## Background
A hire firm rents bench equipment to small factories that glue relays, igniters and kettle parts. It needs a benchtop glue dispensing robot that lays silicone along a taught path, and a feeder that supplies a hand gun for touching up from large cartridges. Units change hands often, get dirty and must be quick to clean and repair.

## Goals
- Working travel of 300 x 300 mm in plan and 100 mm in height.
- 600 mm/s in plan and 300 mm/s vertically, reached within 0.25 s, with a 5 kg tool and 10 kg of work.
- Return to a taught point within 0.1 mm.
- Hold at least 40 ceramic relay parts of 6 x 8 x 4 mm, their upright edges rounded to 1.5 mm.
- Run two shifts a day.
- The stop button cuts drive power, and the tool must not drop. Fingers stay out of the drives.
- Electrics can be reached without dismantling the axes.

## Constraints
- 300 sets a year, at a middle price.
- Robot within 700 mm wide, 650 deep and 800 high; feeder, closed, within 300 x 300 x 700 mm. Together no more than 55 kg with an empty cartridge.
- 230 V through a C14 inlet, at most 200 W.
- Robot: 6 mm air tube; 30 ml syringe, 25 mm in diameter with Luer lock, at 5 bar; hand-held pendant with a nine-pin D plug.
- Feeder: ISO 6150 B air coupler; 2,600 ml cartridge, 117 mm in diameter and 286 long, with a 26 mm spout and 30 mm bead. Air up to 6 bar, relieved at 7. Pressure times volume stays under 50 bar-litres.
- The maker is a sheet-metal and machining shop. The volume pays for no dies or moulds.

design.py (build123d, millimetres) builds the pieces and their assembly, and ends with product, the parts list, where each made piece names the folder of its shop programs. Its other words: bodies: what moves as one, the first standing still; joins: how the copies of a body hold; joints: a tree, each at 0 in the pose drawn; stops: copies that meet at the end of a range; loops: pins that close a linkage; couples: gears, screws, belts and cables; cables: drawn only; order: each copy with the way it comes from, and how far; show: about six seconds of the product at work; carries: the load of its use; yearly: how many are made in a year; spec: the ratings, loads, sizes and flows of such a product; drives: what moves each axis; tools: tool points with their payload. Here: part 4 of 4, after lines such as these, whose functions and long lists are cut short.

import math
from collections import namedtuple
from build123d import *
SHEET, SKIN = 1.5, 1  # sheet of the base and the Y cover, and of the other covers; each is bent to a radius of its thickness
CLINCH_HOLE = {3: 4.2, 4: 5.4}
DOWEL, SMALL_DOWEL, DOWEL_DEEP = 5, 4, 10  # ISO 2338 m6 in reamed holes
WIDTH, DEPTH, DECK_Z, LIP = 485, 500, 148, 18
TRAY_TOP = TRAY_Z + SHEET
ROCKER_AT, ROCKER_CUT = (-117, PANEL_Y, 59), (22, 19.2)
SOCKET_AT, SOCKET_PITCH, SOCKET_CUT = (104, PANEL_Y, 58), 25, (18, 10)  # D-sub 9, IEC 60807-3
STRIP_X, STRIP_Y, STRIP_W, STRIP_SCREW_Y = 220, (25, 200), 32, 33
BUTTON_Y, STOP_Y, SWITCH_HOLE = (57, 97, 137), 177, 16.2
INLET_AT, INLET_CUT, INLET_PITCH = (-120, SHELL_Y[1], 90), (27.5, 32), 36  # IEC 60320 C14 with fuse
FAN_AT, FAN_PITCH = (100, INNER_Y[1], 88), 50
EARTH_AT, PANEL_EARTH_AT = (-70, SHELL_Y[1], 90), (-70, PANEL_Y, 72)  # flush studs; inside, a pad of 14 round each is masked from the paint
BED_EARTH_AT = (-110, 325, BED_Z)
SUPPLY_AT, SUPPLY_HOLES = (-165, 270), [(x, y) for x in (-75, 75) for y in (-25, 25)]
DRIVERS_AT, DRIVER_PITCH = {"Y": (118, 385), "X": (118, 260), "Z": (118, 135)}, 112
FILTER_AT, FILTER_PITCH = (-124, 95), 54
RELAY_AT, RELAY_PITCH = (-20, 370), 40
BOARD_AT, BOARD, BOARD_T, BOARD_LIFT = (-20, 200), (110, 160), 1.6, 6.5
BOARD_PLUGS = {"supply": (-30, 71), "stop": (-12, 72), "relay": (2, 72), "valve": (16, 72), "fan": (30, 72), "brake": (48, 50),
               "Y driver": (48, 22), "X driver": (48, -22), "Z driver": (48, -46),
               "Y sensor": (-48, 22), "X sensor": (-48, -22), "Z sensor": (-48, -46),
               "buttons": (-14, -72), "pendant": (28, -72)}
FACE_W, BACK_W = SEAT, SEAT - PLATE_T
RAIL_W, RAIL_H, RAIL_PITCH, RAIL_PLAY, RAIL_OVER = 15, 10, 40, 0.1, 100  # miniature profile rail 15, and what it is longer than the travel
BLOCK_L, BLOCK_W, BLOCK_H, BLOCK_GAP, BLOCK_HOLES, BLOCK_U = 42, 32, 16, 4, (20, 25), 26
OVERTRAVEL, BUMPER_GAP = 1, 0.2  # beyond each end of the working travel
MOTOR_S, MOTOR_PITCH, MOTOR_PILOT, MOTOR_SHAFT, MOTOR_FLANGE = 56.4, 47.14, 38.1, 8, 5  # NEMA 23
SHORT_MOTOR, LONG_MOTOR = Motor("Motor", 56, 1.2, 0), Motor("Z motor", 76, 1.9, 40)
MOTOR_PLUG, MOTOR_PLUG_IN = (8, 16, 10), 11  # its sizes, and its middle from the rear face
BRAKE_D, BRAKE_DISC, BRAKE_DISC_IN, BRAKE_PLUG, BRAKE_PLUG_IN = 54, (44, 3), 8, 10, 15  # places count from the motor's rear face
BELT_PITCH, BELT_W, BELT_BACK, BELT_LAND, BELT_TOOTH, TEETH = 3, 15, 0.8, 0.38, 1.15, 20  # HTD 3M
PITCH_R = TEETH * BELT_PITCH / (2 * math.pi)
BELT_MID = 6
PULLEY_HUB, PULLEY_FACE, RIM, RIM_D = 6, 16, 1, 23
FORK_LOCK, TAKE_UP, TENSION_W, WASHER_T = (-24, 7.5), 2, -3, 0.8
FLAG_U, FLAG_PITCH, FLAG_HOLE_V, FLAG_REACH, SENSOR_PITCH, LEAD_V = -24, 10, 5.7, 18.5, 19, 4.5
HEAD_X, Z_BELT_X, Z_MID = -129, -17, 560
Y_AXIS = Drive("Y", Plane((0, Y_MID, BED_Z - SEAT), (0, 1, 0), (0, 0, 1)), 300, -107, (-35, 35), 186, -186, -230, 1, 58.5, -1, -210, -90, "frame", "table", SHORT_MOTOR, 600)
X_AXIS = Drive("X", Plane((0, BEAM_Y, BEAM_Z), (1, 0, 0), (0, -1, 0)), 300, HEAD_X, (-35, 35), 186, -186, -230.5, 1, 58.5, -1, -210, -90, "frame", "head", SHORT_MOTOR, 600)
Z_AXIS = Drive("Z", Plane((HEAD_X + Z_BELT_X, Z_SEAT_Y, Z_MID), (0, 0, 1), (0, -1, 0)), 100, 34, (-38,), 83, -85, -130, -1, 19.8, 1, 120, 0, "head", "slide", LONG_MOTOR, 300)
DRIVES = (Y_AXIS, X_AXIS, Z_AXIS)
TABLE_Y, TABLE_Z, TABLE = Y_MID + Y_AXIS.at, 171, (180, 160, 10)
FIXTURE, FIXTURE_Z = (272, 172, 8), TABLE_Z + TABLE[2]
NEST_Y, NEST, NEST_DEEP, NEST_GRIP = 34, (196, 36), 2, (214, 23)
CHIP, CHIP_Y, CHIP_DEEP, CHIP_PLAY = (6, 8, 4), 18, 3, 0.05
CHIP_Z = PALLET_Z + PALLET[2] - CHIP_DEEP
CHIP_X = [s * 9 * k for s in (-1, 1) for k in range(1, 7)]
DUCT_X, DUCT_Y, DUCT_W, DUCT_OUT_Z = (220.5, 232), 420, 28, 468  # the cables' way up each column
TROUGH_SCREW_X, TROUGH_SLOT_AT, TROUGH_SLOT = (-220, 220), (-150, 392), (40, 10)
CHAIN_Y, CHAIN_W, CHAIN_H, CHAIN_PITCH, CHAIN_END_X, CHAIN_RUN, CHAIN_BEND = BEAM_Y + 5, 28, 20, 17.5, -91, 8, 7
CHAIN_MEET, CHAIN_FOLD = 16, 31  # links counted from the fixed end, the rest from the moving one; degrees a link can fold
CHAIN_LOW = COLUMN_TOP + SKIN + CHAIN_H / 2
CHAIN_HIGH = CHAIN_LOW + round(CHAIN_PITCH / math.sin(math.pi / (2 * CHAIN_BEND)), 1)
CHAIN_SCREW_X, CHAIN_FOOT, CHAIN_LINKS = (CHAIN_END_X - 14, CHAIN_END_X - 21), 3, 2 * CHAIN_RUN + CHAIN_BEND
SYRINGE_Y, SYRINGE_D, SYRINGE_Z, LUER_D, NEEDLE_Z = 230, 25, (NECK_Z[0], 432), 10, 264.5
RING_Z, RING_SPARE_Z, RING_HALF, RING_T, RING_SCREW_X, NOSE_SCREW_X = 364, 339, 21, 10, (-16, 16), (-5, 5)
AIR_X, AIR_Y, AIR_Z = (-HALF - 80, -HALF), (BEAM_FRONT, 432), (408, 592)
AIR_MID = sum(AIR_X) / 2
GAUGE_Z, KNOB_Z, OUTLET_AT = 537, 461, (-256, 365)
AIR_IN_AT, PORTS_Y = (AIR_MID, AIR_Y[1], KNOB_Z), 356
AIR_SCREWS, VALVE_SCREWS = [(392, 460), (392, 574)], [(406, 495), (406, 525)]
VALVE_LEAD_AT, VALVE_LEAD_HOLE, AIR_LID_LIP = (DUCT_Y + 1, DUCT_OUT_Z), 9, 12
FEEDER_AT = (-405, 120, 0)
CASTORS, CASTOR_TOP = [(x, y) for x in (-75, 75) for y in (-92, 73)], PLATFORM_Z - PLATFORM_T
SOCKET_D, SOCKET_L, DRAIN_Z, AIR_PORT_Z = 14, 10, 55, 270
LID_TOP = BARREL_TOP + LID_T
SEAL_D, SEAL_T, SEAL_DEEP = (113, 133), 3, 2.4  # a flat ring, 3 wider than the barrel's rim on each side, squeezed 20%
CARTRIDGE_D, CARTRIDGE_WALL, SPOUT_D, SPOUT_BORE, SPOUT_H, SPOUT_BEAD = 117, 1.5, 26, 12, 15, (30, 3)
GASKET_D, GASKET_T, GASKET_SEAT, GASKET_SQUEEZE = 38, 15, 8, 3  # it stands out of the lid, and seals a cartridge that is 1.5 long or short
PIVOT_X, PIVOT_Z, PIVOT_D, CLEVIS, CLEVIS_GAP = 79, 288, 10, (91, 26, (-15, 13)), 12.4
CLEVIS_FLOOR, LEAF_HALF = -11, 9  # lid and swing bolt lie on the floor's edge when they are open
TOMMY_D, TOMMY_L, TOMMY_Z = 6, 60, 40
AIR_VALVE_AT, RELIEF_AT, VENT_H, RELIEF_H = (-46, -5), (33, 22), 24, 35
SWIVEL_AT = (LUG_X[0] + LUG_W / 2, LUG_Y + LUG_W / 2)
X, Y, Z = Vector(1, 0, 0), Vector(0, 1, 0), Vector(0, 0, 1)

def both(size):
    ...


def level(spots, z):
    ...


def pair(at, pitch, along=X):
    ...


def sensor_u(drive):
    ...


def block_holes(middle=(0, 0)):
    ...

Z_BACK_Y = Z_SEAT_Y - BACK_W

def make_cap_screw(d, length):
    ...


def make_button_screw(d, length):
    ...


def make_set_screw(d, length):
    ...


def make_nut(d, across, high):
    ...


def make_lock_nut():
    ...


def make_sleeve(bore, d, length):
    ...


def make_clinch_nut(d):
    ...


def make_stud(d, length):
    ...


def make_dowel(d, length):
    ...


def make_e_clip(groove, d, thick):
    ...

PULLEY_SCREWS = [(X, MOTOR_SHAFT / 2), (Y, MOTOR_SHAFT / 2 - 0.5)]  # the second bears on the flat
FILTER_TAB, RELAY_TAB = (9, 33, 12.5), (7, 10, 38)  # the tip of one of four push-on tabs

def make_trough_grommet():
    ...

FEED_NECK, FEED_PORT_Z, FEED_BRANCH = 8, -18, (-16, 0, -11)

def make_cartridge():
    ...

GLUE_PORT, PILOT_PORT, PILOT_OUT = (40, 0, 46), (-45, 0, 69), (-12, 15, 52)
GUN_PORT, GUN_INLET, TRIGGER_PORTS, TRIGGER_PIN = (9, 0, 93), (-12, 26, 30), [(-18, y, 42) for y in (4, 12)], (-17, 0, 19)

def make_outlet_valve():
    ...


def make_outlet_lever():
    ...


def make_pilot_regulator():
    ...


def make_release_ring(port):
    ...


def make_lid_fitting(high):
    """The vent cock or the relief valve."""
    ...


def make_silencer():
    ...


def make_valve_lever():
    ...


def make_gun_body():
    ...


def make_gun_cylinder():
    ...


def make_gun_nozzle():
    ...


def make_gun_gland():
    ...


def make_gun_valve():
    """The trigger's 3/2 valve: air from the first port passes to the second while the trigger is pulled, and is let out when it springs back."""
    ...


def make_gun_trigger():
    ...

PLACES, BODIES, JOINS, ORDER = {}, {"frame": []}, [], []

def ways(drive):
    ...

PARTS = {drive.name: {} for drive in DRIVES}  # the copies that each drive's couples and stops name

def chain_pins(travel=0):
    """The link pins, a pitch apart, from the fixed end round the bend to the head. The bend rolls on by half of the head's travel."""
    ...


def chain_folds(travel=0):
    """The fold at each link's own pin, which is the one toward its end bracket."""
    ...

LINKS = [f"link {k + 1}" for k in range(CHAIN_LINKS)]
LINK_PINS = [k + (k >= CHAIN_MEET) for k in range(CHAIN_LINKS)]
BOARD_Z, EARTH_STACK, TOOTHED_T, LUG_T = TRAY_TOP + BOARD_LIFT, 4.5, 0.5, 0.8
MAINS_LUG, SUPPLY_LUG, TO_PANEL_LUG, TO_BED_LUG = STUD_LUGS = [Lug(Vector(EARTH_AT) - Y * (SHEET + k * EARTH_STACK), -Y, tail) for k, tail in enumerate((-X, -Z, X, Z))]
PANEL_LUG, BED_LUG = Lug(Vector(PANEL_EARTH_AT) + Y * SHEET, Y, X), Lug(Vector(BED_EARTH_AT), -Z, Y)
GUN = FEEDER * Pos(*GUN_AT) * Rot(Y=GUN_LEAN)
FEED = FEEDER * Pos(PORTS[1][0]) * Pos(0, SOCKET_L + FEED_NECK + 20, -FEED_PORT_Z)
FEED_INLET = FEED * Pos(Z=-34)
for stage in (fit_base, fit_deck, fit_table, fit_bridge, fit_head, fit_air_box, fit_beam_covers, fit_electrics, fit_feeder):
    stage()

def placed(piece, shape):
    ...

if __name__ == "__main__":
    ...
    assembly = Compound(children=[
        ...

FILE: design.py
        *placed("Lid seal", make_sleeve(SEAL_D[0], SEAL_D[1] + 0.2, SEAL_T)),  # Lid seal
        *placed("Cartridge", make_cartridge()),  # Cartridge
        *placed("Lid fitting", make_lid_fitting(VENT_H)),  # Lid fitting
        *placed("Silencer", make_silencer()),  # Silencer
        *placed("Valve lever", make_valve_lever()),  # Valve lever
        *placed("Relief valve", make_lid_fitting(RELIEF_H)),  # Relief valve
        *placed("Outlet valve", make_outlet_valve()),  # Outlet valve
        *placed("Outlet lever", make_outlet_lever()),  # Outlet lever
        *placed("Pilot regulator", make_pilot_regulator()),  # Pilot regulator
        *placed("Release ring", make_release_ring(PILOT_PORT)),  # Release ring
        *placed("Gun body", make_gun_body()),  # Gun body
        *placed("Gun cylinder", make_gun_cylinder()),  # Gun cylinder
        *placed("Gun nozzle", make_gun_nozzle()),  # Gun nozzle
        *placed("Gun gland", make_gun_gland()),  # Gun gland
        *placed("Gun valve", make_gun_valve()),  # Gun valve
        *placed("Gun trigger", make_gun_trigger()),  # Gun trigger
        *placed("Gun ring", make_release_ring(GUN_PORT)),  # Gun ring
        *placed("Weld nut M10", make_nut(10, 17, 8)),  # Weld nut M10
        *placed("Weld socket", make_sleeve(10, SOCKET_D, SOCKET_L)),  # Weld socket
        *placed("Spout gasket", make_sleeve(SPOUT_BORE, GASKET_D + 0.1, GASKET_T)),  # Spout gasket
        *placed("Trough grommet", make_trough_grommet()),  # Trough grommet
        *placed("Washer M4", make_sleeve(4.3, 9, WASHER_T)),  # Washer M4
        *placed("Wave washer M6", make_sleeve(6.4, 12, 0.5)),  # Wave washer M6
        *placed("Lock nut M6", make_lock_nut()),  # Lock nut M6
        *placed("Thin nut M10", make_nut(10, 16, 5)),  # Thin nut M10
        *placed("Nut M3", make_nut(3, 5.5, 2.4)),  # Nut M3
        *placed("Nut M4", make_nut(4, 7, 3.2)),  # Nut M4
        *placed("Clinch nut M3", make_clinch_nut(3)),  # Clinch nut M3
        *placed("Clinch nut M4", make_clinch_nut(4)),  # Clinch nut M4
        *placed("Standoff", make_sleeve(3, CLINCH_HOLE[3], SHEET + BOARD_LIFT)),  # Standoff
        *placed("Earth stud", make_stud(4, 25)),  # Earth stud
        *placed("Panel stud", make_stud(4, 12)),  # Panel stud
        *placed("Toothed washer M4", make_sleeve(4.3, 8, TOOTHED_T)),  # Toothed washer M4
        *placed("Dowel 4x16", make_dowel(SMALL_DOWEL, 16)),  # Dowel 4x16
        *placed("Dowel 5x16", make_dowel(DOWEL, 16)),  # Dowel 5x16
        *placed("Dowel 5x20", make_dowel(DOWEL, 20)),  # Dowel 5x20
        *placed("Tommy bar", make_dowel(TOMMY_D, TOMMY_L)),  # Tommy bar
        *placed("E-clip 4", make_e_clip(4, 9, 0.7)),  # E-clip 4
        *placed("E-clip 8", make_e_clip(8, 16, 1)),  # E-clip 8
        *placed("Black screw M4x10", make_cap_screw(4, 10)),  # Black screw M4x10
        *placed("Button screw M3x6", make_button_screw(3, 6)),  # Button screw M3x6
        *placed("Button screw M3x8", make_button_screw(3, 8)),  # Button screw M3x8
        *placed("Button screw M3x10", make_button_screw(3, 10)),  # Button screw M3x10
        *placed("Button screw M3x16", make_button_screw(3, 16)),  # Button screw M3x16
        *placed("Button screw M4x5", make_button_screw(4, 5)),  # Button screw M4x5
        *placed("Button screw M4x8", make_button_screw(4, 8)),  # Button screw M4x8
        *placed("Button screw M4x20", make_button_screw(4, 20)),  # Button screw M4x20
        *placed("Cap screw M3x8", make_cap_screw(3, 8)),  # Cap screw M3x8
        *placed("Cap screw M3x12", make_cap_screw(3, 12)),  # Cap screw M3x12
        *placed("Cap screw M3x20", make_cap_screw(3, 20)),  # Cap screw M3x20
        *placed("Cap screw M3x30", make_cap_screw(3, 30)),  # Cap screw M3x30
        *placed("Cap screw M4x12", make_cap_screw(4, 12)),  # Cap screw M4x12
        *placed("Cap screw M4x16", make_cap_screw(4, 16)),  # Cap screw M4x16
        *placed("Cap screw M4x20", make_cap_screw(4, 20)),  # Cap screw M4x20
        *placed("Cap screw M4x30", make_cap_screw(4, 30)),  # Cap screw M4x30
        *placed("Cap screw M5x16", make_cap_screw(5, 16)),  # Cap screw M5x16
        *placed("Cap screw M5x20", make_cap_screw(5, 20)),  # Cap screw M5x20
        *placed("Cap screw M6x10", make_cap_screw(6, 10)),  # Cap screw M6x10
        *placed("Cap screw M6x20", make_cap_screw(6, 20)),  # Cap screw M6x20
        *placed("Cap screw M6x25", make_cap_screw(6, 25)),  # Cap screw M6x25
        *placed("Cap screw M6x30", make_cap_screw(6, 30)),  # Cap screw M6x30
        *placed("Cap screw M8x25", make_cap_screw(8, 25)),  # Cap screw M8x25
        *placed("Cap screw M8x30", make_cap_screw(8, 30)),  # Cap screw M8x30
        *placed("Set screw M3x4", make_set_screw(3, 4)),  # Set screw M3x4
        *placed("Set screw M4x6", make_set_screw(4, 6)),  # Set screw M4x6
    ])

ALU, MILD, TURNED = "aluminium 6061-T6", "mild steel S235", "free-cutting steel 11SMnPb30"
WHITE, GREY, BLUE = "#f4f4f2 paint", "#d9dfe2 paint", "#1f4688 paint"
GOLD, BRONZE = "#d6b84a anodised aluminium", "#6b4a2a anodised aluminium"
GREEN, DARK_GREEN, ORANGE = "#6fa282 plastic", "#1f6b45 plastic", "#c4622d plastic"
RAIL = "profile rail and carriage miniature 15, standard, cut to length, 4.61 kN"
MOTOR, Z_MOTOR = (f"NEMA stepper motor 23, 56 x {m.length}, D shaft 8 for {side} N side load, {m.torque} N m, 2.8 A, with plug" for m, side in ((SHORT_MOTOR, 170), (LONG_MOTOR, 200)))
Z_MOTOR += ", and power-off brake 2 N m, 24 V 4.5 W"
IDLER = "toothed idler HTD 3M, 20 teeth, 15 mm belt, with two ball bearings, bore 5"
CHAIN = "drag chain 14 x 20, least radius 33, 23 links, with end brackets"
FOOT = "levelling foot M10 x 30, base 46, rubber pad"
BUTTON = "panel push button 16 mm, momentary, flush, 3 A, lit 24 V"
STOP = "emergency stop button 16 mm, 28 mm head, twist release, 2 NC"
ROCKER_SWITCH = "snap-in mains rocker switch with lamp, 2-pole, 6 A 230 V"
BARREL = "dispensing syringe 30 ml with piston, air adapter and Luer lock needle, 7 bar"
GAUGE = "back-entry pressure gauge 40, stem M10 x 1, 0 to 10 bar"
REGULATOR = "panel air regulator, relieving, 0.5 to 7 bar, with push-in fittings"
FEED_REGULATOR = "miniature air regulator, relieving, 0.5 to 6 bar, ports M10 x 1"
BULKHEAD = "push-in bulkhead fitting M12 with hose coupling, 10 bar"
CASTOR = "swivel castor 25, stem M6, 15 kg"
AIR_COCK = "mini ball valve M10 x 1 with silencer, as a vent, 15 bar"
OUTLET = "glue outlet ball valve M16 x 1.5 with elbow and the gun's air regulator, 10 bar"
GUN_VALVE = "air-operated silicone hand gun with nozzle, sprung trigger and 3/2 trigger valve, 10 bar"


def made(material, finish):
    return {"material": material, "finish": finish}


def bought(name, material, finish, grams, threads=(), **words):
    return {"bought": name, "material": material, "finish": finish, "grams": grams, **({"threads": threads} if threads else {}), **words}


def thread(male, d, pitch, start, way, length):
    return {"male": male, "d": d, "pitch": pitch, "from": list(Vector(start)), "to": list(Vector(start) + way * length)}


LID_THREADS = [thread(True, 10, 1, (0, 0, 0), -Z, 10)]
PIECES = {
    "Base shell": made("steel DC01", WHITE),
    "Left leg": made("steel DC01", WHITE),
    "Right leg": made("steel DC01", WHITE),
    "Tray": made("steel DC01", "zinc steel"),
    "Front panel": made("steel DC01", BLUE),
    "Bed": made(ALU, "aluminium"),
    "Deck skin": made("stainless steel 304", "stainless steel"),
    "Button strip": made("steel DC01", "#2f62b5 paint"),
    "Controller board": made("FR4", "#1d6b3a plastic"),
    "Y plate": made(ALU, "aluminium"),
    "Saddle": made(ALU, "aluminium"),
    "Cover block": made(ALU, "aluminium"),
    "Y cover": made("stainless steel 304", "stainless steel"),
    "Table": made(ALU, GOLD),
    "Fixture": made("phenolic laminate", GREEN),
    "Corner block": made("phenolic laminate", GREEN),
    "Pallet": made("phenolic laminate", "#6f9c88 plastic"),
    "Locating bar": made("stainless steel 304", "stainless steel"),
    "Fork": made(ALU, "aluminium"),
    "Idler pin": made(TURNED, "blackened steel"),
    "Belt carrier": made(ALU, "aluminium"),
    "Belt jaw": made(ALU, "aluminium"),
    "Flag": made("steel DC01", "zinc steel"),
    "Left column": made(ALU, BRONZE),
    "Right column": made(ALU, BRONZE),
    "Column cover": made("steel DC01", WHITE),
    "Beam plate": made(ALU, "aluminium"),
    "Left end plate": made(ALU, WHITE),
    "Right end plate": made(ALU, WHITE),
    "Beam front": made("steel DC01", WHITE),
    "Beam rear": made("steel DC01", WHITE),
    "Slot guard": made("steel DC01", "zinc steel"),
    "Trough": made("steel DC01", WHITE),
    "Pendant holder": made("steel DC01", WHITE),
    "X carriage": made(ALU, "aluminium"),
    "Z plate": made(ALU, "aluminium"),
    "Z carriage": made(ALU, "aluminium"),
    "Cheek": made(ALU, "aluminium"),
    "Head cover": made("steel DC01", WHITE),
    "Left head side": made("steel DC01", WHITE),
    "Right head side": made("steel DC01", WHITE),
    "Head back": made("steel DC01", WHITE),
    "Belt guard": made("steel DC01", "zinc steel"),
    "Chain bracket": made("steel DC01", "zinc steel"),
    "Tool plate": made(ALU, GOLD),
    "Syringe ring": made(ALU, GOLD),
    "Nose holder": made(ALU, GOLD),
    "Air box": made("steel DC01", WHITE),
    "Air box lid": made("steel DC01", WHITE),
    "Platform": made(MILD, GREY),
    "Handle post": made(MILD, GREY),
    "Handle bar": made(MILD, GREY),
    "Barrel": made(MILD, GREY),
    "Clevis": made(MILD, GREY),
    "Clevis pin": made(TURNED, "zinc steel"),
    "Hinge leaf": made(ALU, GREY),
    "Lid": made(ALU, GREY),
    "Long nut": made(TURNED, GREY),
    "Hose bow": made("stainless steel 304", "stainless steel"),
    "Gun holder": made(MILD, GREY),
    "Holder lug": made(MILD, GREY),
    "Long rail": bought(RAIL, "bearing steel", "ground steel", 420),
    "Z rail": bought(RAIL, "bearing steel", "ground steel", 206),
    "Rail block": bought(RAIL, "bearing steel", "ground steel", 59, [thread(False, 3, 0.5, p, -Z, 4.5) for p in level(block_holes(), BLOCK_H)]),
    "Bumper": bought("rubber bumper 20 x 12, 85 Shore A, with steel sleeve, for M6", "rubber", "black rubber", 5),
    "Bumper spacer": bought("steel spacer 6.4 x 14 x 16", "steel", "zinc steel", 15),
    "Motor stator": bought(MOTOR, "laminated steel", "black paint", 430),
    "Motor rotor": bought(MOTOR, "steel", "ground steel", 230),
    "Motor flange": bought(MOTOR, "die-cast aluminium", "aluminium", 42),
    "Z motor stator": bought(Z_MOTOR, "laminated steel", "black paint", 650),
    "Z motor rotor": bought(Z_MOTOR, "steel", "ground steel", 358),
    "Z motor flange": bought(Z_MOTOR, "die-cast aluminium", "aluminium", 42),
    "Z brake": bought(Z_MOTOR, "steel", "blackened steel", 440),
    "Z brake disc": bought(Z_MOTOR, "steel", "steel", 30),
    "Pulley": bought("timing pulley HTD 3M, 20 teeth, 15 mm belt, bore 8", "aluminium 6061", "aluminium", 12, [thread(False, 3, 0.5, way * 3.5 + Z * PULLEY_HUB / 2, way, 4.5) for way, _ in PULLEY_SCREWS]),
    "Idler": bought(IDLER, "aluminium 6061", "aluminium", 12),
    "Idler hub": bought(IDLER, "bearing steel", "ground steel", 2.8),
    "Long belt": bought("timing belt HTD 804-3M-15, endless, glass cords", "rubber", "black rubber", 30, flexible=True),
    "Z belt": bought("timing belt HTD 396-3M-15, endless, glass cords", "rubber", "black rubber", 15, flexible=True),
    "Home sensor": bought("slotted optical sensor, 5 mm slot, 5-24 V, NPN", "PBT", "black plastic", 2),
    "Chain link": bought(CHAIN, "PA6-GF30", "#33323c plastic", 4),
    "Fixed chain end": bought(CHAIN, "PA6-GF30", "#33323c plastic", 4),
    "Moving chain end": bought(CHAIN, "PA6-GF30", "#33323c plastic", 4),
    "Foot": bought(FOOT, "stainless steel 304", "stainless steel", 95, [thread(True, 10, 1.5, (0, 0, 14), Z, 31)]),
    "Foot pad": bought(FOOT, "rubber", "black rubber", 6),
    "Button body": bought(BUTTON, "stainless steel 304", "stainless steel", 14, [thread(True, 16, 1, (0, 0, 0), -Z, 15)]),
    "Button": bought(BUTTON, "stainless steel 304", "stainless steel", 2.3),
    "Lit button": bought(BUTTON, "PC", "#4a55e8 plastic", 0.4),
    "Switch nut": bought("panel nut M16 x 1", "brass", "nickel", 2.2, [thread(False, 16, 1, (0, 0, 0), Z, 3)]),
    "Stop body": bought(STOP, "PA6", "#e3b21c plastic", 5, [thread(True, 16, 1, (0, 0, 0), -Z, 9.5)]),
    "Stop head": bought(STOP, "PA6", "#b4262c plastic", 6),
    "Stop contacts": bought(STOP, "PA6", "grey plastic", 5),
    "Rocker housing": bought(ROCKER_SWITCH, "PA66", "black plastic", 5.2),
    "Rocker": bought(ROCKER_SWITCH, "PC", "#f0321e plastic", 1.8),
    "D socket": bought("D-sub socket, 9 pins, with M3 inserts", "steel", "zinc steel", 7, [thread(False, 3, 0.5, p, -Z, 4) for p in pair((0, 0, -SHEET), SOCKET_PITCH)]),
    "Jack post": bought("D-sub jack post M3 / M2.5", "brass", "nickel", 0.9, [thread(True, 3, 0.5, (0, 0, 0), -Z, 5), thread(False, 2.5, 0.45, (0, 0, 5), -Z, 4)]),
    "D plug": bought("moulded D-sub plug, 9 pins, of the pendant's lead", "PVC", ORANGE, 18),
    "Plug screw": bought("D-sub thumb screw M2.5", "PVC", ORANGE, 1, [thread(True, 2.5, 0.45, (0, 0, 2), Z, 3)]),
    "Mains inlet": bought("IEC appliance inlet C14, 10 A 250 V, with fuse T3.15 A, screwed", "PA6 V0", "black plastic", 18),
    "Ring terminal": bought("insulated ring terminal M4, for the earth wires", "copper", "tin", 1.5),
    "Fan": bought("axial fan 60 x 60 x 25, 24 V 2 W, 38 m3/h", "PBT", "black plastic", 55),
    "Power supply": bought("enclosed power supply 230 V to 24 V 200 W, 8.8 A, 215 x 115 x 30", "aluminium", "aluminium", 660, [thread(False, 4, 0.7, p, Z, 4.5) for p in level(SUPPLY_HOLES, 0)]),
    "Stepper driver": bought("two-phase microstep driver 20-50 V, 4.2 A peak, 118 x 76 x 34", "aluminium", "black paint", 280),
    "Line filter": bought("mains line filter 250 V 3 A", "steel", "nickel", 75),
    "Stop relay": bought("flange relay, coil 24 V 0.9 W, contact 30 A 28 V DC", "PBT", "black plastic", 36),
    "Syringe barrel": bought(BARREL, "PP", "#e6dcb8 plastic", 13),
    "Syringe piston": bought(BARREL, "HDPE", "white plastic", 1.5),
    "Syringe cap": bought(BARREL, "acetal", DARK_GREEN, 9),
    "Needle": bought(BARREL, "stainless steel 304", "stainless steel", 0.4),
    "Gauge": bought(GAUGE, "steel", "chrome", 50, [thread(True, 40, 1, (0, 0, 0), -Z, 14)]),
    "Gauge dial": bought(GAUGE, "aluminium", "#e4e6f4 paint", 3),
    "Gauge hand": bought(GAUGE, "aluminium", "black paint", 0.08),
    "Gauge nut": bought("panel ring M40 x 1", "PA6", "black plastic", 2, [thread(False, 40, 1, (0, 0, 0), Z, 4)]),
    "Regulator": bought(REGULATOR, "aluminium", "aluminium", 150, [thread(True, 30, 1.5, (0, 0, -SKIN), Z, 9)]),
    "Regulator knob": bought(REGULATOR, "acetal", "#9b9c98 plastic", 10),
    "Regulator nut": bought("panel nut M30 x 1.5", "acetal", "#c9c9be plastic", 3, [thread(False, 30, 1.5, (0, 0, 0), Z, 6)]),
    "Air valve": bought("pneumatic solenoid valve 3/2, normally vented, 24 V 3 W, with push-in fittings, 7 bar", "aluminium", "aluminium", 110),
    "Cable bush": bought("insulating cable bush 6 x 9 x 13, with collar", "PA6", "black plastic", 0.6),
    "Bulkhead": bought(BULKHEAD, "brass", "brass", 14, [thread(True, 12, 1, (0, 0, 0), -Z, 10)]),
    "Air inlet": bought("push-in bulkhead fitting M12 for 6 mm tube, 10 bar", "brass", "brass", 13, [thread(True, 12, 1, (0, 0, 0), -Z, 10)]),
    "Air coupling": bought(BULKHEAD, "acetal", DARK_GREEN, 2),
    "Bulkhead nut": bought("panel nut M12 x 1", "brass", "brass", 2, [thread(False, 12, 1, (0, 0, 0), Z, 4)]),
    "Workpiece": bought("relay part to be glued", "ceramic", "#cfc8ad plastic", 0.3, prop=True),
    "Castor fork": bought(CASTOR, "steel", "black paint", 40, [thread(True, 6, 1, (0, 0, CASTOR_TOP), Z, 6)]),
    "Castor wheel": bought(CASTOR, "PA6", "black plastic", 8),
    "Drain plug": bought("screw plug M10 x 1", "steel", GREY, 9, [thread(True, 10, 1, (0, 0, 0), -Z, SOCKET_L)]),
    "Feed regulator": bought(FEED_REGULATOR, "aluminium", "aluminium", 140, [thread(True, 10, 1, (0, -20 - FEED_NECK, FEED_PORT_Z), -Y, SOCKET_L),
                                                                              thread(False, 10, 1, (-20, 0, FEED_PORT_Z), X, 10), thread(False, 10, 1, (0, 0, -34), Z, 10)]),
    "Feed knob": bought(FEED_REGULATOR, "acetal", "#9b9c98 plastic", 10),
    "Feed gauge": bought(GAUGE, "steel", "chrome", 50, [thread(True, 10, 1, (0, 0, -34), Z, 11)]),
    "Air port": bought("tee M10 x 1 with coupler plug ISO 6150 B and push-in branch for 4 mm tube, 10 bar", "brass", "nickel", 38, [thread(True, 10, 1, (0, 0, 0), Z, 8)]),
    "Swing bolt": bought("swing bolt DIN 444 M10 x 80", "steel", "zinc steel", 60, [thread(True, 10, 1.5, (0, 0, 54), Z, 26)]),
    "Lid seal": bought("flat gasket EPDM 113 x 133 x 3, 60 Shore A", "rubber EPDM", "black rubber", 14),
    "Cartridge": bought("2,600 ml cartridge with piston, weighed without its silicone", "HDPE", "white plastic", 240),
    "Lid fitting": bought(AIR_COCK, "brass", "brass", 26, LID_THREADS),
    "Silencer": bought(AIR_COCK, "sintered PE", "#e6dcc0 plastic", 0.4),
    "Valve lever": bought(AIR_COCK, "PA6", "#c0202c plastic", 1.2),
    "Relief valve": bought("relief valve M10 x 1, set to 7 bar", "brass", "brass", 26, LID_THREADS),
    "Outlet valve": bought(OUTLET, "stainless steel 304", "stainless steel", 150, [thread(True, 16, 1.5, (0, 0, 0), -Z, 12)]),
    "Outlet lever": bought(OUTLET, "steel", "black paint", 8),
    "Pilot regulator": bought(OUTLET, "PBT", "black plastic", 18),
    "Release ring": bought(OUTLET, "acetal", "#2545b0 plastic", 0.3),
    "Gun body": bought(GUN_VALVE, "aluminium", "#9a6a3c paint", 85),
    "Gun cylinder": bought(GUN_VALVE, "aluminium", "aluminium", 50),
    "Gun nozzle": bought(GUN_VALVE, "PP", "white plastic", 1.2),
    "Gun gland": bought(GUN_VALVE, "aluminium", "#1c2a7a paint", 2.4),
    "Gun valve": bought(GUN_VALVE, "aluminium", "black paint", 9),
    "Gun trigger": bought(GUN_VALVE, "PA6", "#c0202c plastic", 2),
    "Gun ring": bought(GUN_VALVE, "acetal", "#2545b0 plastic", 0.3),
    "Weld nut M10": bought("projection weld nut DIN 929 M10, bare", "steel", "steel", 10, [thread(False, 10, 1.5, (0, 0, 0), Z, 8)]),
    "Weld socket": bought("weld-in socket M10 x 1, 14 x 10, bare", "steel", GREY, 6, [thread(False, 10, 1, (0, 0, 0), Z, SOCKET_L)]),
    "Spout gasket": bought("gasket ring EPDM 12 x 38 x 15, 40 Shore A", "rubber EPDM", "black rubber", 17),
    "Trough grommet": bought("oval rubber grommet for a 40 x 10 slot in 1 mm sheet", "rubber", "black rubber", 0.6),
    "Washer M4": {"bought": "ISO7089 M4"},
    "Wave washer M6": {"bought": "DIN137 M6"},
    "Lock nut M6": {"bought": "ISO7040 M6"},
    "Thin nut M10": {"bought": "ISO4035 M10"},
    "Nut M3": {"bought": "ISO4032 M3"},
    "Nut M4": {"bought": "ISO4032 M4"},
    "Clinch nut M3": {"bought": "CLINCH M3"},
    "Clinch nut M4": {"bought": "CLINCH M4"},
    "Standoff": {"bought": "STANDOFF M3x8"},
    "Earth stud": {"bought": "STUD M4x25"},
    "Panel stud": {"bought": "STUD M4x12"},
    "Toothed washer M4": bought("toothed lock washer DIN 6797 A M4", "spring steel", "zinc steel", 0.12),
    "Dowel 4x16": {"bought": "ISO2338 4x16"},
    "Dowel 5x16": {"bought": "ISO2338 5x16"},
    "Dowel 5x20": {"bought": "ISO2338 5x20"},
    "Tommy bar": {"bought": "ISO2338 6x60"},
    "E-clip 4": {"bought": "DIN6799 4"},
    "E-clip 8": {"bought": "DIN6799 8"},
    "Black screw M4x10": {"bought": "ISO4762 M4x10", "finish": "blackened steel"},
    "Button screw M3x6": {"bought": "ISO7380 M3x6", "finish": "stainless steel"},
    "Button screw M3x8": {"bought": "ISO7380 M3x8", "finish": "stainless steel"},
    "Button screw M3x10": {"bought": "ISO7380 M3x10", "finish": "stainless steel"},
    "Button screw M3x16": {"bought": "ISO7380 M3x16", "finish": "stainless steel"},
    "Button screw M4x5": {"bought": "ISO7380 M4x5", "finish": "stainless steel"},
    "Button screw M4x8": {"bought": "ISO7380 M4x8", "finish": "stainless steel"},
    "Button screw M4x20": {"bought": "ISO7380 M4x20", "finish": "stainless steel"},
    "Cap screw M3x8": {"bought": "ISO4762 M3x8", "finish": "stainless steel"},
    "Cap screw M3x12": {"bought": "ISO4762 M3x12", "finish": "stainless steel"},
    "Cap screw M3x20": {"bought": "ISO4762 M3x20", "finish": "stainless steel"},
    "Cap screw M3x30": {"bought": "ISO4762 M3x30", "finish": "stainless steel"},
    "Cap screw M4x12": {"bought": "ISO4762 M4x12", "finish": "stainless steel"},
    "Cap screw M4x16": {"bought": "ISO4762 M4x16", "finish": "stainless steel"},
    "Cap screw M4x20": {"bought": "ISO4762 M4x20", "finish": "stainless steel"},
    "Cap screw M4x30": {"bought": "ISO4762 M4x30", "finish": "stainless steel"},
    "Cap screw M5x16": {"bought": "ISO4762 M5x16", "finish": "stainless steel"},
    "Cap screw M5x20": {"bought": "ISO4762 M5x20", "finish": "stainless steel"},
    "Cap screw M6x10": {"bought": "ISO4762 M6x10", "finish": "stainless steel"},
    "Cap screw M6x20": {"bought": "ISO4762 M6x20", "finish": "stainless steel"},
    "Cap screw M6x25": {"bought": "ISO4762 M6x25", "finish": "stainless steel"},
    "Cap screw M6x30": {"bought": "ISO4762 M6x30", "finish": "stainless steel"},
    "Cap screw M8x25": {"bought": "ISO4762 M8x25", "finish": "stainless steel"},
    "Cap screw M8x30": {"bought": "ISO4762 M8x30", "finish": "stainless steel"},
    "Set screw M3x4": {"bought": "ISO4026 M3x4", "finish": "stainless steel"},
    "Set screw M4x6": {"bought": "ISO4026 M4x6", "finish": "stainless steel"},
}
for piece, entry in PIECES.items():
    if "bought" not in entry:
        entry["folder"] = piece.lower().replace(" ", "_")


def spot(drive, u, v=0, w=0):
    return drive.plane.from_local_coords((u, v, w))


def joint(name, kind, on, at, axis, **words):
    return {"name": name, "type": kind, "on": on, "moves": name, "at": list(Vector(at)), "axis": list(axis), **words}


TURN = TEETH * BELT_PITCH  # mm a motor turn; 6,400 microsteps give 0.0094 mm
# Half of a motor's holding torque is its running rating. With their payloads, at 3 m/s2 and 10 N of friction, Y needs 48 N and X 43 of 62,
# and Z 93 of 99. Without power the Z brake holds 209 N, against the 64 N of slide and payload.
JOINTS, COUPLES, STOPS, DRIVEN = [], [], [], []
for drive in DRIVES:
    name, parts, (along, _, normal) = drive.name, PARTS[drive.name], ways(drive)
    ends, holding = [end - drive.at for end in both(drive.travel / 2 + OVERTRAVEL)], 1000 * drive.stepper.torque / PITCH_R
    JOINTS += [{**joint(name, "slide", drive.fixed, spot(drive, drive.at, drive.rails[0], RAIL_H), along, range=ends), "moves": drive.moving},
               joint(f"{name} rotor", "hinge", drive.fixed, spot(drive, drive.motor, 0, BACK_W), normal),
               joint(f"{name} idler", "hinge", drive.fixed, spot(drive, drive.idler, 0, BELT_MID), normal)]
    # The jaw is no wheel: it is clamped to one run of the belt
    COUPLES += [{"follows": f"{name} rotor", "drive": name, "ratio": -360 / TURN * drive.side, "between": [parts["pulley"], parts["jaw"]], "belt": parts["belt"]},
                {"follows": f"{name} idler", "drive": f"{name} rotor", "between": [parts["idler"], parts["pulley"]], "belt": parts["belt"]}]
    STOPS += [{"joint": name, "at": end, "between": [parts["carriage"], bumper]} for end, bumper in zip(ends, parts["bumpers"])]
    DRIVEN.append({"joint": name, "by": [parts["stator"], parts["rotor"]], "rated": int(holding / 2), "peak": int(holding), "speed": drive.speed,
                   "brake": bool(drive.stepper.brake)})
JOINTS += [joint(name, "slide", "frame", (STRIP_X, y, DECK_Z + 3), -Z, range=[0, 2.5]) for name, y in zip(("start", "pause", "reset"), BUTTON_Y)]
JOINTS += [joint("stop", "slide", "frame", (STRIP_X, STOP_Y, DECK_Z + 10), -Z, range=[0, 4]),  # it latches, and is twisted to let go
           joint("rocker", "hinge", "frame", Vector(ROCKER_AT) - Y, X, range=[0, 20]),
           joint("knob", "hinge", "frame", (AIR_MID, AIR_Y[0] - 14, KNOB_Z), Y)]


def opening(half):
    """Degrees until a limb of this half width lies on the edge of the clevis's floor."""
    out = CLEVIS[0] - PIVOT_X
    return round(math.degrees(math.atan2(-CLEVIS_FLOOR, out) + math.acos(half / math.hypot(out, CLEVIS_FLOOR))), 1)


def on_feeder(x, y, z):
    return Vector(FEEDER_AT) + Vector(x, y, z)


# To change the cartridge: pull off the air coupler, open the red vent cock until the gauge reads 0, slacken the nut out of its recess,
# swing bolt and gun aside, and open the lid past upright
GUN_UP, SLACKENED, ASIDE, BOLT_OPEN, LID_OPEN = Plane(GUN).z_dir, 6 * 360, 113, opening(PIVOT_D / 2), opening(LEAF_HALF)
JOINTS += [joint("swing bolt", "hinge", "frame", on_feeder(PIVOT_X, 0, PIVOT_Z), Y, range=[0, BOLT_OPEN], after={"long nut": SLACKENED}, holds_by="hand"),
           joint("long nut", "screw", "swing bolt", on_feeder(PIVOT_X, 0, LID_TOP), Z, range=[0, 12 * 360], pitch=1.5, comes_out=True),
           joint("holder", "hinge", "frame", (GUN * Pos(*SWIVEL_AT)).position, -GUN_UP, range=[0, ASIDE], holds_by=["Wave washer M6-1", "Gun holder-1"]),
           joint("lid", "hinge", "frame", on_feeder(-PIVOT_X, 0, PIVOT_Z), -Y, range=[0, LID_OPEN], holds_by="hand",
                 after={"long nut": SLACKENED, "swing bolt": BOLT_OPEN, "holder": ASIDE}),
           joint("air cock", "hinge", "lid", on_feeder(*AIR_VALVE_AT, LID_TOP + 10), X, range=[0, 90], holds_by=["Valve lever-1", "Lid fitting-1"]),
           joint("glue cock", "hinge", "lid", on_feeder(26, 0, LID_TOP + 54), -Z, range=[0, 90], holds_by=["Outlet lever-1", "Outlet valve-1"]),
           joint("feed knob", "hinge", "frame", (FEED * Pos(Z=14)).position, Z),
           joint("trigger", "hinge", "holder", (GUN * Pos(TRIGGER_PIN)).position, -Y, range=[0, 8])]
STOPS += [{"joint": "lid", "at": LID_OPEN, "between": ["Hinge leaf-1", "Clevis-1"]}, {"joint": "swing bolt", "at": BOLT_OPEN, "between": ["Swing bolt-1", "Clevis-2"]},
          {"joint": "holder", "at": ASIDE, "between": ["Gun holder-1", "Handle post-1"]}]
CARRIERS, PINS = ["frame", *LINKS, "head"], chain_pins()
LINK_JOINTS = [joint(link, "hinge", CARRIERS[k if pin == k else k + 2], PINS[pin], -Y if pin == k else Y, range=[-fold, CHAIN_FOLD - fold], limp=True)
               for k, (link, pin, fold) in enumerate(zip(LINKS, LINK_PINS, chain_folds()))]
JOINTS += LINK_JOINTS[:CHAIN_MEET] + LINK_JOINTS[CHAIN_MEET:][::-1]


def cable(d, finish, *corners):
    """Straight runs between corners, bent to a little over three diameters. A body's name among the corners holds those after it."""
    body, points = "frame", []
    for corner in corners:
        if isinstance(corner, str):
            body = corner
        else:
            points.append((body, Vector(corner)))
    runs = [(b - a).normalized() for (_, a), (_, b) in zip(points, points[1:])]
    through = [(*points[0], runs[0])]
    for (body, point), a, b in zip(points[1:], runs, runs[1:]):
        back = max(3.2 * d * math.tan(math.radians(a.get_angle(b)) / 2), d / 2)
        through += [(body, point - a * back, a), (body, point + b * back, b)]
    return hose(d, finish, [*through, (*points[-1], runs[-1])])


def hose(d, finish, through):
    return {"d": d, "finish": finish, "through": [[body, [round(c, 2) for c in Vector(point)], [round(c, 3) for c in Vector(way).normalized()]] for body, point, way in through]}


def spliced(*cables):
    return {**cables[0], "through": [point for part in cables for point in part["through"]]}


def through_chain(d, finish, lane):
    pins = chain_pins()
    return hose(d, finish, [(link, (a + b) / 2 + Y * lane, b - a) for link, a, b in zip(LINKS, pins, pins[1:])])


def at_board(plug, lane, shift=0):
    """Up from a plug of the controller to the height of a lane."""
    x, y = (a + b for a, b in zip(BOARD_AT, BOARD_PLUGS[plug]))
    return [(x + shift, y, BOARD_Z + BOARD_T), (x + shift, y, lane)]


def at_supply(pole, lane=None):
    """Out of a terminal of the supply, counted from -4 to 4, and up to a lane."""
    x, y, z = SUPPLY_AT[0] + 9.5 * pole, SUPPLY_AT[1] - 106, TRAY_TOP + 12.5
    return [(x, y, z), (x, y - 13, z)] + ([(x, y - 13, lane)] if lane else [])


def at_driver(axis, along, out, lane=None):
    x, y, z = DRIVERS_AT[axis][0] - 38, DRIVERS_AT[axis][1] + along, TRAY_TOP + 11.5
    return [(x, y, z), (x - out, y, z)] + ([(x - out, y, lane)] if lane else [])


def at_relay(sx, sy, lane):
    x, y = RELAY_AT[0] + sx * RELAY_TAB[0], RELAY_AT[1] + sy * RELAY_TAB[1]
    return [(x, y, TRAY_TOP + RELAY_TAB[2]), (x, y, lane)]


def at_filter(sx, sy):
    tab = Vector(*FILTER_AT, TRAY_TOP) + Vector(sx * FILTER_TAB[0], sy * FILTER_TAB[1], FILTER_TAB[2])
    return [tab, tab + Y * sy * 8]


def at_rocker(side, rise, out):
    tab = Vector(ROCKER_AT) + Vector(side * 5.5, 20, rise)
    return [tab, tab + Y * out]


def at_sensor(drive, behind):
    """From a home sensor through its drive's plate."""
    v = drive.sensor_v + LEAD_V
    return [spot(drive, sensor_u(drive) + 3.2 * drive.home, v, 9), spot(drive, drive.lead, v, 9), spot(drive, drive.lead, v, BACK_W - behind)]


def at_lug(lug, out):
    end = lug.seat + lug.way * (TOOTHED_T + 3) + lug.tail * 17
    return [end, end + lug.tail * out]


def in_duct(side, lane, low, high):
    return [(side * sum(DUCT_X) / 2, DUCT_Y + lane, z) for z in (low, high)]


BROWN, SKY, EARTH, RED, BLACK, SLATE, CLEAR_TUBE = "#6b3a1e plastic", "#2a6bd0 plastic", "#7fb52a plastic", "#c0202c plastic", "black plastic", "grey plastic", "clear"
INLET_TABS = [Vector(INLET_AT) + Vector(x, -32, z) for x, z in ((7, 3), (-7, 3), (0, 7))]
Y_PLUG, X_PLUG = (spot(drive, drive.motor, -MOTOR_S / 2 - MOTOR_PLUG[0], BACK_W - drive.stepper.length + MOTOR_PLUG_IN) for drive in (Y_AXIS, X_AXIS))
Z_PLUG, MOTOR_LANE = Vector(HEAD_X + Z_BELT_X, Z_BACK_Y + LONG_MOTOR.length - MOTOR_PLUG_IN - MOTOR_PLUG[2] / 2, CHAIN_HIGH), -1.5
BRAKE_END, BRAKE_LANE = Vector(Z_PLUG.X + BRAKE_PLUG / 2, Z_BACK_Y + LONG_MOTOR.length + BRAKE_PLUG_IN, CHAIN_HIGH), 5
BRAKE_RISE = (TROUGH_SLOT_AT[0] + 12, TROUGH_SLOT_AT[1])
VALVE_Y, VALVE_Z = VALVE_SCREWS[0][0], [z for _, z in VALVE_SCREWS]
COIL_Z, UNDER_Z = VALVE_Z[1] + 21, AIR_Z[0] + 8
SENSOR_LANE, SENSOR_RISE, CHAIN_MOUTH_X = -7.5, (TROUGH_SLOT_AT[0] - 14, TROUGH_SLOT_AT[1]), CHAIN_SCREW_X[1] - 4

# Rails
#   230 V, 2 A at most: inlet with fuse T3.15 A -> both poles of the rocker -> line filter -> supply. 0.75 mm2.
#     Earth: inlet -> stud -> supply, bed and front panel, each wire on a lug and under a nut of its own.
#   24 V, 8.8 A from the supply. Drives, 5 A at most: supply -> stop relay (30 A) -> Y driver -> X driver -> Z driver, 1.5 mm2.
#     Control, 0.8 A: supply -> board (fuse 1.5 A), for the relay's coil, the Z brake, the valve, the fan and the start button's lamp, 0.5 mm2.
#   5 V, 1 A from the board's converter, for the sensors, the drivers' inputs and the pendant; 3.3 V, 0.1 A from its regulator, for the processor.
# Loads and inputs (the motors have no encoders)
#   Y, X, Z motor, 2.8 A: its own 4.2 A driver, 4 x 0.75 mm2; X and Z up the right column, Z on through the chain.
#   Z brake, 0.19 A: plug "brake", 2 cores beside the Z motor's. A transistor frees it once the Z driver holds, and drops it on stop or a fault.
#   Y, X, Z driver: step, direction and enable from the board's plug of that name, 4 cores.
#   Y, X, Z home sensor: the board's plug of that name, 3 cores; X and Z down the left column, Z through the chain.
#   Stop: plug "stop", 4 cores. One contact feeds the relay's coil, the brake and the valve, so it cuts the drives, sets the brake and vents the
#     syringe; the other is read.
#   Start (4 cores, with its lamp), pause and reset: plug "buttons". D socket, valve (switched by a transistor), fan and relay coil: the plugs of those names.
#   Plugs that do different jobs differ in series or in their number of pins.
# Every lead from the frame to the tray lies in a loose bight, so that the tray can be lowered 200 for wiring and service
CABLES = [
    *[cable(2.4, colour, tab, *[(tab.X - out, y, tab.Z) for out, y in ((0, 440), (85, 390), (85, 130), (0, 80), (0, 60))], *at_rocker(s, 7, 14)[::-1])
      for colour, tab, s in zip((BROWN, SKY), INLET_TABS, (1, -1))],
    *[cable(2.4, colour, *at_rocker(s, 0, 8), *at_filter(s, -1)[::-1]) for colour, s in ((BROWN, 1), (SKY, -1))],
    *[cable(2.4, colour, *at_filter(s, 1), *at_supply(pole)[::-1]) for colour, s, pole in ((BROWN, 1, 4), (SKY, -1, 3))],
    cable(2.4, EARTH, INLET_TABS[2], INLET_TABS[2] - Y * 10, (-120, 440, 106), (-98, 440, 106), *at_lug(MAINS_LUG, 11)[::-1]),
    cable(2.4, EARTH, *at_lug(SUPPLY_LUG, 15), (-92, 400, 60), (-92, 138, 60), (-146, 138, 60), *at_supply(2)[::-1]),
    cable(2.4, EARTH, *at_lug(TO_PANEL_LUG, 11), (-42, 400, 118), (-170, 330, 118), (-170, 170, 118), (-86, 110, 96), (-41, 50, PANEL_EARTH_AT[2]), *at_lug(PANEL_LUG, 12)[::-1]),
    cable(2.4, EARTH, *at_lug(TO_BED_LUG, 12), (BED_EARTH_AT[0], 440, 121), *at_lug(BED_LUG, 20)[::-1]),
    cable(3, RED, *at_supply(-4, 82), (-60, 380, 86), *at_relay(-1, 1, 86)[::-1]),
    cable(3, RED, *at_relay(1, 1, 86), *at_driver("Y", 8, 38, 86)[::-1]),
    cable(3, BLACK, *at_supply(-1, 76), (-50, 340, 76), (25, 340, 76), *at_driver("Y", 3, 28, 76)[::-1]),
    *[cable(4.5, SLATE, *at_driver(a, -7, 17, 80), *at_driver(b, 5, 17, 80)[::-1]) for a, b in ("YX", "XZ")],
    *[cable(2.2, colour, *at_supply(pole, 70), *at_board("supply", 70, shift)[::-1]) for colour, pole, shift in ((RED, -2, -2.5), (BLACK, 1, 2.5))],
    *[cable(1.8, colour, *at_board("relay", 86, 1.25 * s), *at_relay(s, -1, 86)[::-1]) for colour, s in ((RED, -1), (BLACK, 1))],
    *[cable(3.5, SLATE, *at_board(f"{axis} driver", 68), *at_driver(axis, -30, out)[::-1]) for axis, out in (("Y", 35), ("X", 25), ("Z", 25))],
    cable(5, BLACK, *at_driver("Y", 30, 22, Y_PLUG.Z), (150, 385, Y_PLUG.Z), Y_PLUG + X * 114, Y_PLUG),

    cable(5, BLACK, *at_driver("X", 30, 28, 100), (75, 440, 100), *in_duct(1, 4, 100, X_PLUG.Z - 17), X_PLUG - Z * 17, X_PLUG),
    spliced(cable(5, BLACK, *at_driver("Z", 30, 28, 100), (200, 215, 100), *in_duct(1, -6, 100, 466), (140, 414, 466), (*TROUGH_SLOT_AT, 466), (*TROUGH_SLOT_AT, CHAIN_LOW),
                  (-125, CHAIN_Y + MOTOR_LANE, CHAIN_LOW), (CHAIN_MOUTH_X, CHAIN_Y + MOTOR_LANE, CHAIN_LOW)),
            through_chain(5, BLACK, MOTOR_LANE),
            cable(5, BLACK, "head", *[(x, CHAIN_Y + MOTOR_LANE, CHAIN_HIGH) for x in (CHAIN_MOUTH_X, Z_PLUG.X)], Z_PLUG)),
    spliced(cable(3, SLATE, *at_board("brake", 108), (185, 250, 108), (150, 405, 108), *in_duct(1, -1, 108, 473), (140, 419, 473), (*BRAKE_RISE, 473), (*BRAKE_RISE, CHAIN_LOW),
                  *[(x, CHAIN_Y + BRAKE_LANE, CHAIN_LOW) for x in (-124, CHAIN_MOUTH_X)]),
            through_chain(3, SLATE, BRAKE_LANE),
            cable(3, SLATE, "head", *[(x, CHAIN_Y + BRAKE_LANE, CHAIN_HIGH) for x in (CHAIN_MOUTH_X, BRAKE_END.X + 12)], BRAKE_END + X * 12, BRAKE_END)),
    cable(2.5, BLACK, *at_sensor(Y_AXIS, 12), (55, 140, 112.5), *at_board("Y sensor", 112.5)[::-1]),
    cable(2.5, BLACK, *at_board("X sensor", 102), (-125, 415, 102), *in_duct(-1, -4, 102, 470), (X_AXIS.lead, DUCT_Y - 4, 470), *at_sensor(X_AXIS, 31)[::-1]),
    spliced(cable(2.5, BLACK, *at_board("Z sensor", 107), (-215, 180, 107), *in_duct(-1, -8, 107, 476), (-195, DUCT_Y - 8, 476), (*SENSOR_RISE, 476), (*SENSOR_RISE, CHAIN_LOW),
                  (-145, CHAIN_Y + SENSOR_LANE, CHAIN_LOW), (CHAIN_MOUTH_X, CHAIN_Y + SENSOR_LANE, CHAIN_LOW)),
            through_chain(2.5, BLACK, SENSOR_LANE),
            cable(2.5, BLACK, "head", (CHAIN_MOUTH_X, CHAIN_Y + SENSOR_LANE, CHAIN_HIGH), *at_sensor(Z_AXIS, CHAIN_Y + SENSOR_LANE - Z_BACK_Y)[::-1])),
    *[cable(1.6, colour, *at_board("valve", 112 + s, 1.25 * s), (-60, 425 + s, 112 + s), *in_duct(-1, 1 + s, 112 + s, DUCT_OUT_Z), (-272, VALVE_LEAD_AT[0] + s, DUCT_OUT_Z),
            (-272, VALVE_Y + s, COIL_Z), (AIR_X[1] - SKIN - 22, VALVE_Y + s, COIL_Z)) for colour, s in ((RED, -1), (BLACK, 1))],
    *[cable(1.6, colour, (FAN_AT[0] - 30, 484 - s, FAN_AT[2]), (45 + s, 484 - s, FAN_AT[2]), (45 + s, 400, 115 + s), (120, 330, 115 + s), *at_board("fan", 115 + s, -s)[::-1])
      for colour, s in ((RED, -1), (BLACK, 1))],
    *[cable(3, SLATE, (STRIP_X, y, DECK_Z - 32), (STRIP_X, y, lane), (shift - 30, 30, lane), *at_board("buttons", lane, shift)[::-1])
      for y, lane, shift in zip(BUTTON_Y, (106, 101, 96), (-5, 2.5, 7.5))],
    cable(4, SLATE, (STRIP_X, STOP_Y, DECK_Z - 27), (STRIP_X, STOP_Y, 92), (160, 350, 92), *at_board("stop", 92)[::-1]),
    cable(4, SLATE, Vector(SOCKET_AT) + Y * 11.5, Vector(SOCKET_AT) + Y * 32, *at_board("pendant", 70)[::-1]),
    # Air: inlet -> regulator -> gauge, and regulator -> valve -> outlet -> syringe
    cable(6, SKY, Vector(AIR_IN_AT) - Y * 10, (AIR_MID, AIR_Y[0] + 45, KNOB_Z)),
    cable(4, SKY, (AIR_MID, PORTS_Y, KNOB_Z + 31), (AIR_MID, PORTS_Y, 506), (AIR_MID, 390, 506), (AIR_MID, 390, GAUGE_Z), (AIR_MID, AIR_Y[0] + 34, GAUGE_Z)),
    cable(4, SKY, (AIR_MID, PORTS_Y, KNOB_Z - 31), (AIR_MID, PORTS_Y, UNDER_Z), (OUTLET_AT[0], VALVE_Y, UNDER_Z), (OUTLET_AT[0], VALVE_Y, VALVE_Z[0] - 20)),
    cable(4, SKY, (OUTLET_AT[0], VALVE_Y - 25, sum(VALVE_Z) / 2), (*OUTLET_AT, sum(VALVE_Z) / 2), (*OUTLET_AT, AIR_Z[1] - 10)),
    hose(4, CLEAR_TUBE, [("frame", (*OUTLET_AT, AIR_Z[1] + 37), Z), ("frame", (-281, 352, 655), (-1, -0.5, 0)), ("frame", (-317, 329, 585), (0, -0.15, -1)),
                         ("frame", (-268, 320, 517), X), ("frame", (-229, 315, 572), Z), ("frame", (-252, 310, 612), -X), ("frame", (-274, 304, 582), (0.1, -0.1, -1)),
                         ("frame", (-250, 296, 540), (1, -0.4, -0.7)), ("slide", (-190, 240, 515), (1, -0.25, -0.4)), ("slide", (HEAD_X, SYRINGE_Y, SYRINGE_Z[1] + 28), -Z)]),
]


def feeder_hose(d, finish, *through):
    """Each point is on the lid, unless a body's name comes first."""
    return hose(d, finish, [(point[0] if len(point) == 3 else "lid", on_feeder(*point[-2]), point[-1]) for point in through])


def on_gun(point, way):
    return "holder", (GUN * Pos(point)).position - Vector(FEEDER_AT), way


# The feeder. Glue: cartridge -> glue cock -> hose -> gun.
# Air: coupler plug -> tee -> regulator with gauge -> barrel, round the cartridge and under its piston; the red cock vents it.
# From the tee, a clear tube -> the gun's regulator on the lid -> black tube along the hose -> trigger valve -> the gun's cylinder.
# Hose and black tube are 0.9 m long, and hang coiled in the bow; they uncoil when the gun is taken out, or holder and lid are opened.
CABLES += [
    feeder_hose(14, "white plastic", (Vector(GLUE_PORT) + Z * LID_TOP, X), ((77, 6, 416), (0.6, 0.25, 0.8)), ((112, 18, 490), Z), ((8, 32, 587), (-1, 0.15, 0)),
                ("holder", (-100, 67, 500), -Z), ("holder", (-80, 68, 447), (0.7, 0, -0.7)), ((-28, 60, 425), (1, -0.1, 0)), ((26, 62, 485), Z), ((-28, 67, 549), -X),
                on_gun(Vector(GUN_INLET) + Z * 40, -GUN_UP), on_gun(GUN_INLET, -GUN_UP)),
    feeder_hose(4, BLACK, (Vector(PILOT_OUT) + Z * LID_TOP, X), ((42, 12, 407), (1, -0.1, 0.15)), ((69, 8, 422), (0.6, 0.1, 0.8)), ((102, 18, 490), Z), ((8, 32, 577), (-1, 0.15, 0)),
                ("holder", (-90, 67, 500), -Z), ("holder", (-73, 68, 454), (0.7, 0, -0.7)), ((-28, 60, 435), (1, -0.1, 0)), ((16, 62, 485), Z), ((-28, 63, 539), (-1, -0.3, 0)),
                ("holder", (-72, 41, 520), (-0.7, -0.2, -0.7)), on_gun(Vector(TRIGGER_PORTS[1]) + Z * 35, -GUN_UP), on_gun(TRIGGER_PORTS[1], -GUN_UP)),
    feeder_hose(4, BLACK, on_gun(TRIGGER_PORTS[0], GUN_UP), on_gun((-19, 0, 100), GUN_UP), on_gun((-5, 0, 115), Plane(GUN).x_dir), on_gun(Vector(GUN_PORT) + Z * 7, -GUN_UP), on_gun(GUN_PORT, -GUN_UP)),
    feeder_hose(4, CLEAR_TUBE, ("frame", (FEED_INLET * Pos(FEED_BRANCH)).position - Vector(FEEDER_AT), -X),
                *[("frame", *point) for point in (((-60, 76, 258), (-0.4, -0.6, 0.7)), ((-93, 50, 327), -X), ((-112, 48, 250), -Z), ((-76, 50, 140), (0.5, 0.1, -1)),
                                                  ((-46, 64, 114), (1, 0.4, 0)), ((-30, 70, 132), Z), ((-58, 58, 168), (-1, -0.4, 0.9)), ((-100, 40, 255), Z))],
                ((-68, 34, 365), (0.7, -0.3, 1)), ((-22, 20, 425), (0.4, -0.4, 1)), ((-16, 0, 462), Z), ((-31, 0, 478), -X), (Vector(PILOT_PORT) + Z * LID_TOP, -Z)),
]


NEEDLE_AT = (HEAD_X, SYRINGE_Y, NEEDLE_Z)
PARK = [drive.travel / 2 - drive.at for drive in (X_AXIS, Y_AXIS)]
BEAD_GAP = 0.4  # the stroke goes on down to the bare table, so the needle can be touched off on any work
BEAD_Z = CHIP_Z + CHIP[2] + BEAD_GAP - NEEDLE_Z
BEAD_X = [x - HEAD_X for x in (min(CHIP_X), max(CHIP_X))]
BEAD_Y = [SYRINGE_Y - TABLE_Y - NEST_Y - y for y in both(CHIP_Y)]


def traverse(start, end, seconds):
    count = math.ceil(abs(end[0] - start[0]) / (CHAIN_PITCH / 2))
    spots = [[a + (b - a) * (k + 1) / count for a, b in zip(start, end)] for k in range(count)]
    return [{"move": {"X": x, "Y": y, **{link: round(fold - drawn, 4) for link, fold, drawn in zip(LINKS, chain_folds(x), chain_folds())}},
             "seconds": seconds / count, "steady": True} for x, y in spots]


product = {
    "name": "Benchtop glue dispensing robot 300 x 300 x 100 with cartridge feeder",
    "yearly": 300,
    "pieces": PIECES,
    "bodies": BODIES,
    "joins": JOINS,
    "joints": JOINTS,
    "loops": [{"between": LINKS[CHAIN_MEET - 1:CHAIN_MEET + 1], "at": list(PINS[CHAIN_MEET]), "axis": list(Y)}],
    "couples": COUPLES,
    "stops": STOPS,
    "drives": DRIVEN,
    "tools": [{"on": "Needle-1", "at": NEEDLE_AT, "payload_kg": 5}, {"on": "Table-1", "at": (0, TABLE_Y, FIXTURE_Z), "payload_kg": 10}],
    "cables": CABLES,
    "order": ORDER,
    "carries": [{"on": ["Pallet-1"], "newtons": 100}],
    "show": [*traverse((0, 0), (BEAD_X[0], BEAD_Y[1]), 0.6),
             {"move": {"Z": BEAD_Z}, "seconds": 0.5},
             *traverse((BEAD_X[0], BEAD_Y[1]), (BEAD_X[1], BEAD_Y[1]), 1),
             {"move": {"Y": BEAD_Y[0]}, "seconds": 0.4, "steady": True},
             *traverse((BEAD_X[1], BEAD_Y[0]), (BEAD_X[0], BEAD_Y[0]), 1),
             {"move": {"Z": 0}, "seconds": 0.4},
             *traverse((BEAD_X[0], BEAD_Y[0]), PARK, 1),
             *traverse(PARK, (0, 0), 1.1)],
    "spec": {"grams": 44000, "volts": 230, "watts": 200, "loads": [{"in": "Barrel-1", "bar": 7}],
             "flows": [{"of": "glue", "bar": 5, "in": (HEAD_X, SYRINGE_Y, RING_Z), "out": (HEAD_X, SYRINGE_Y, NEEDLE_Z + 1), "bore": 0.5}]},
}
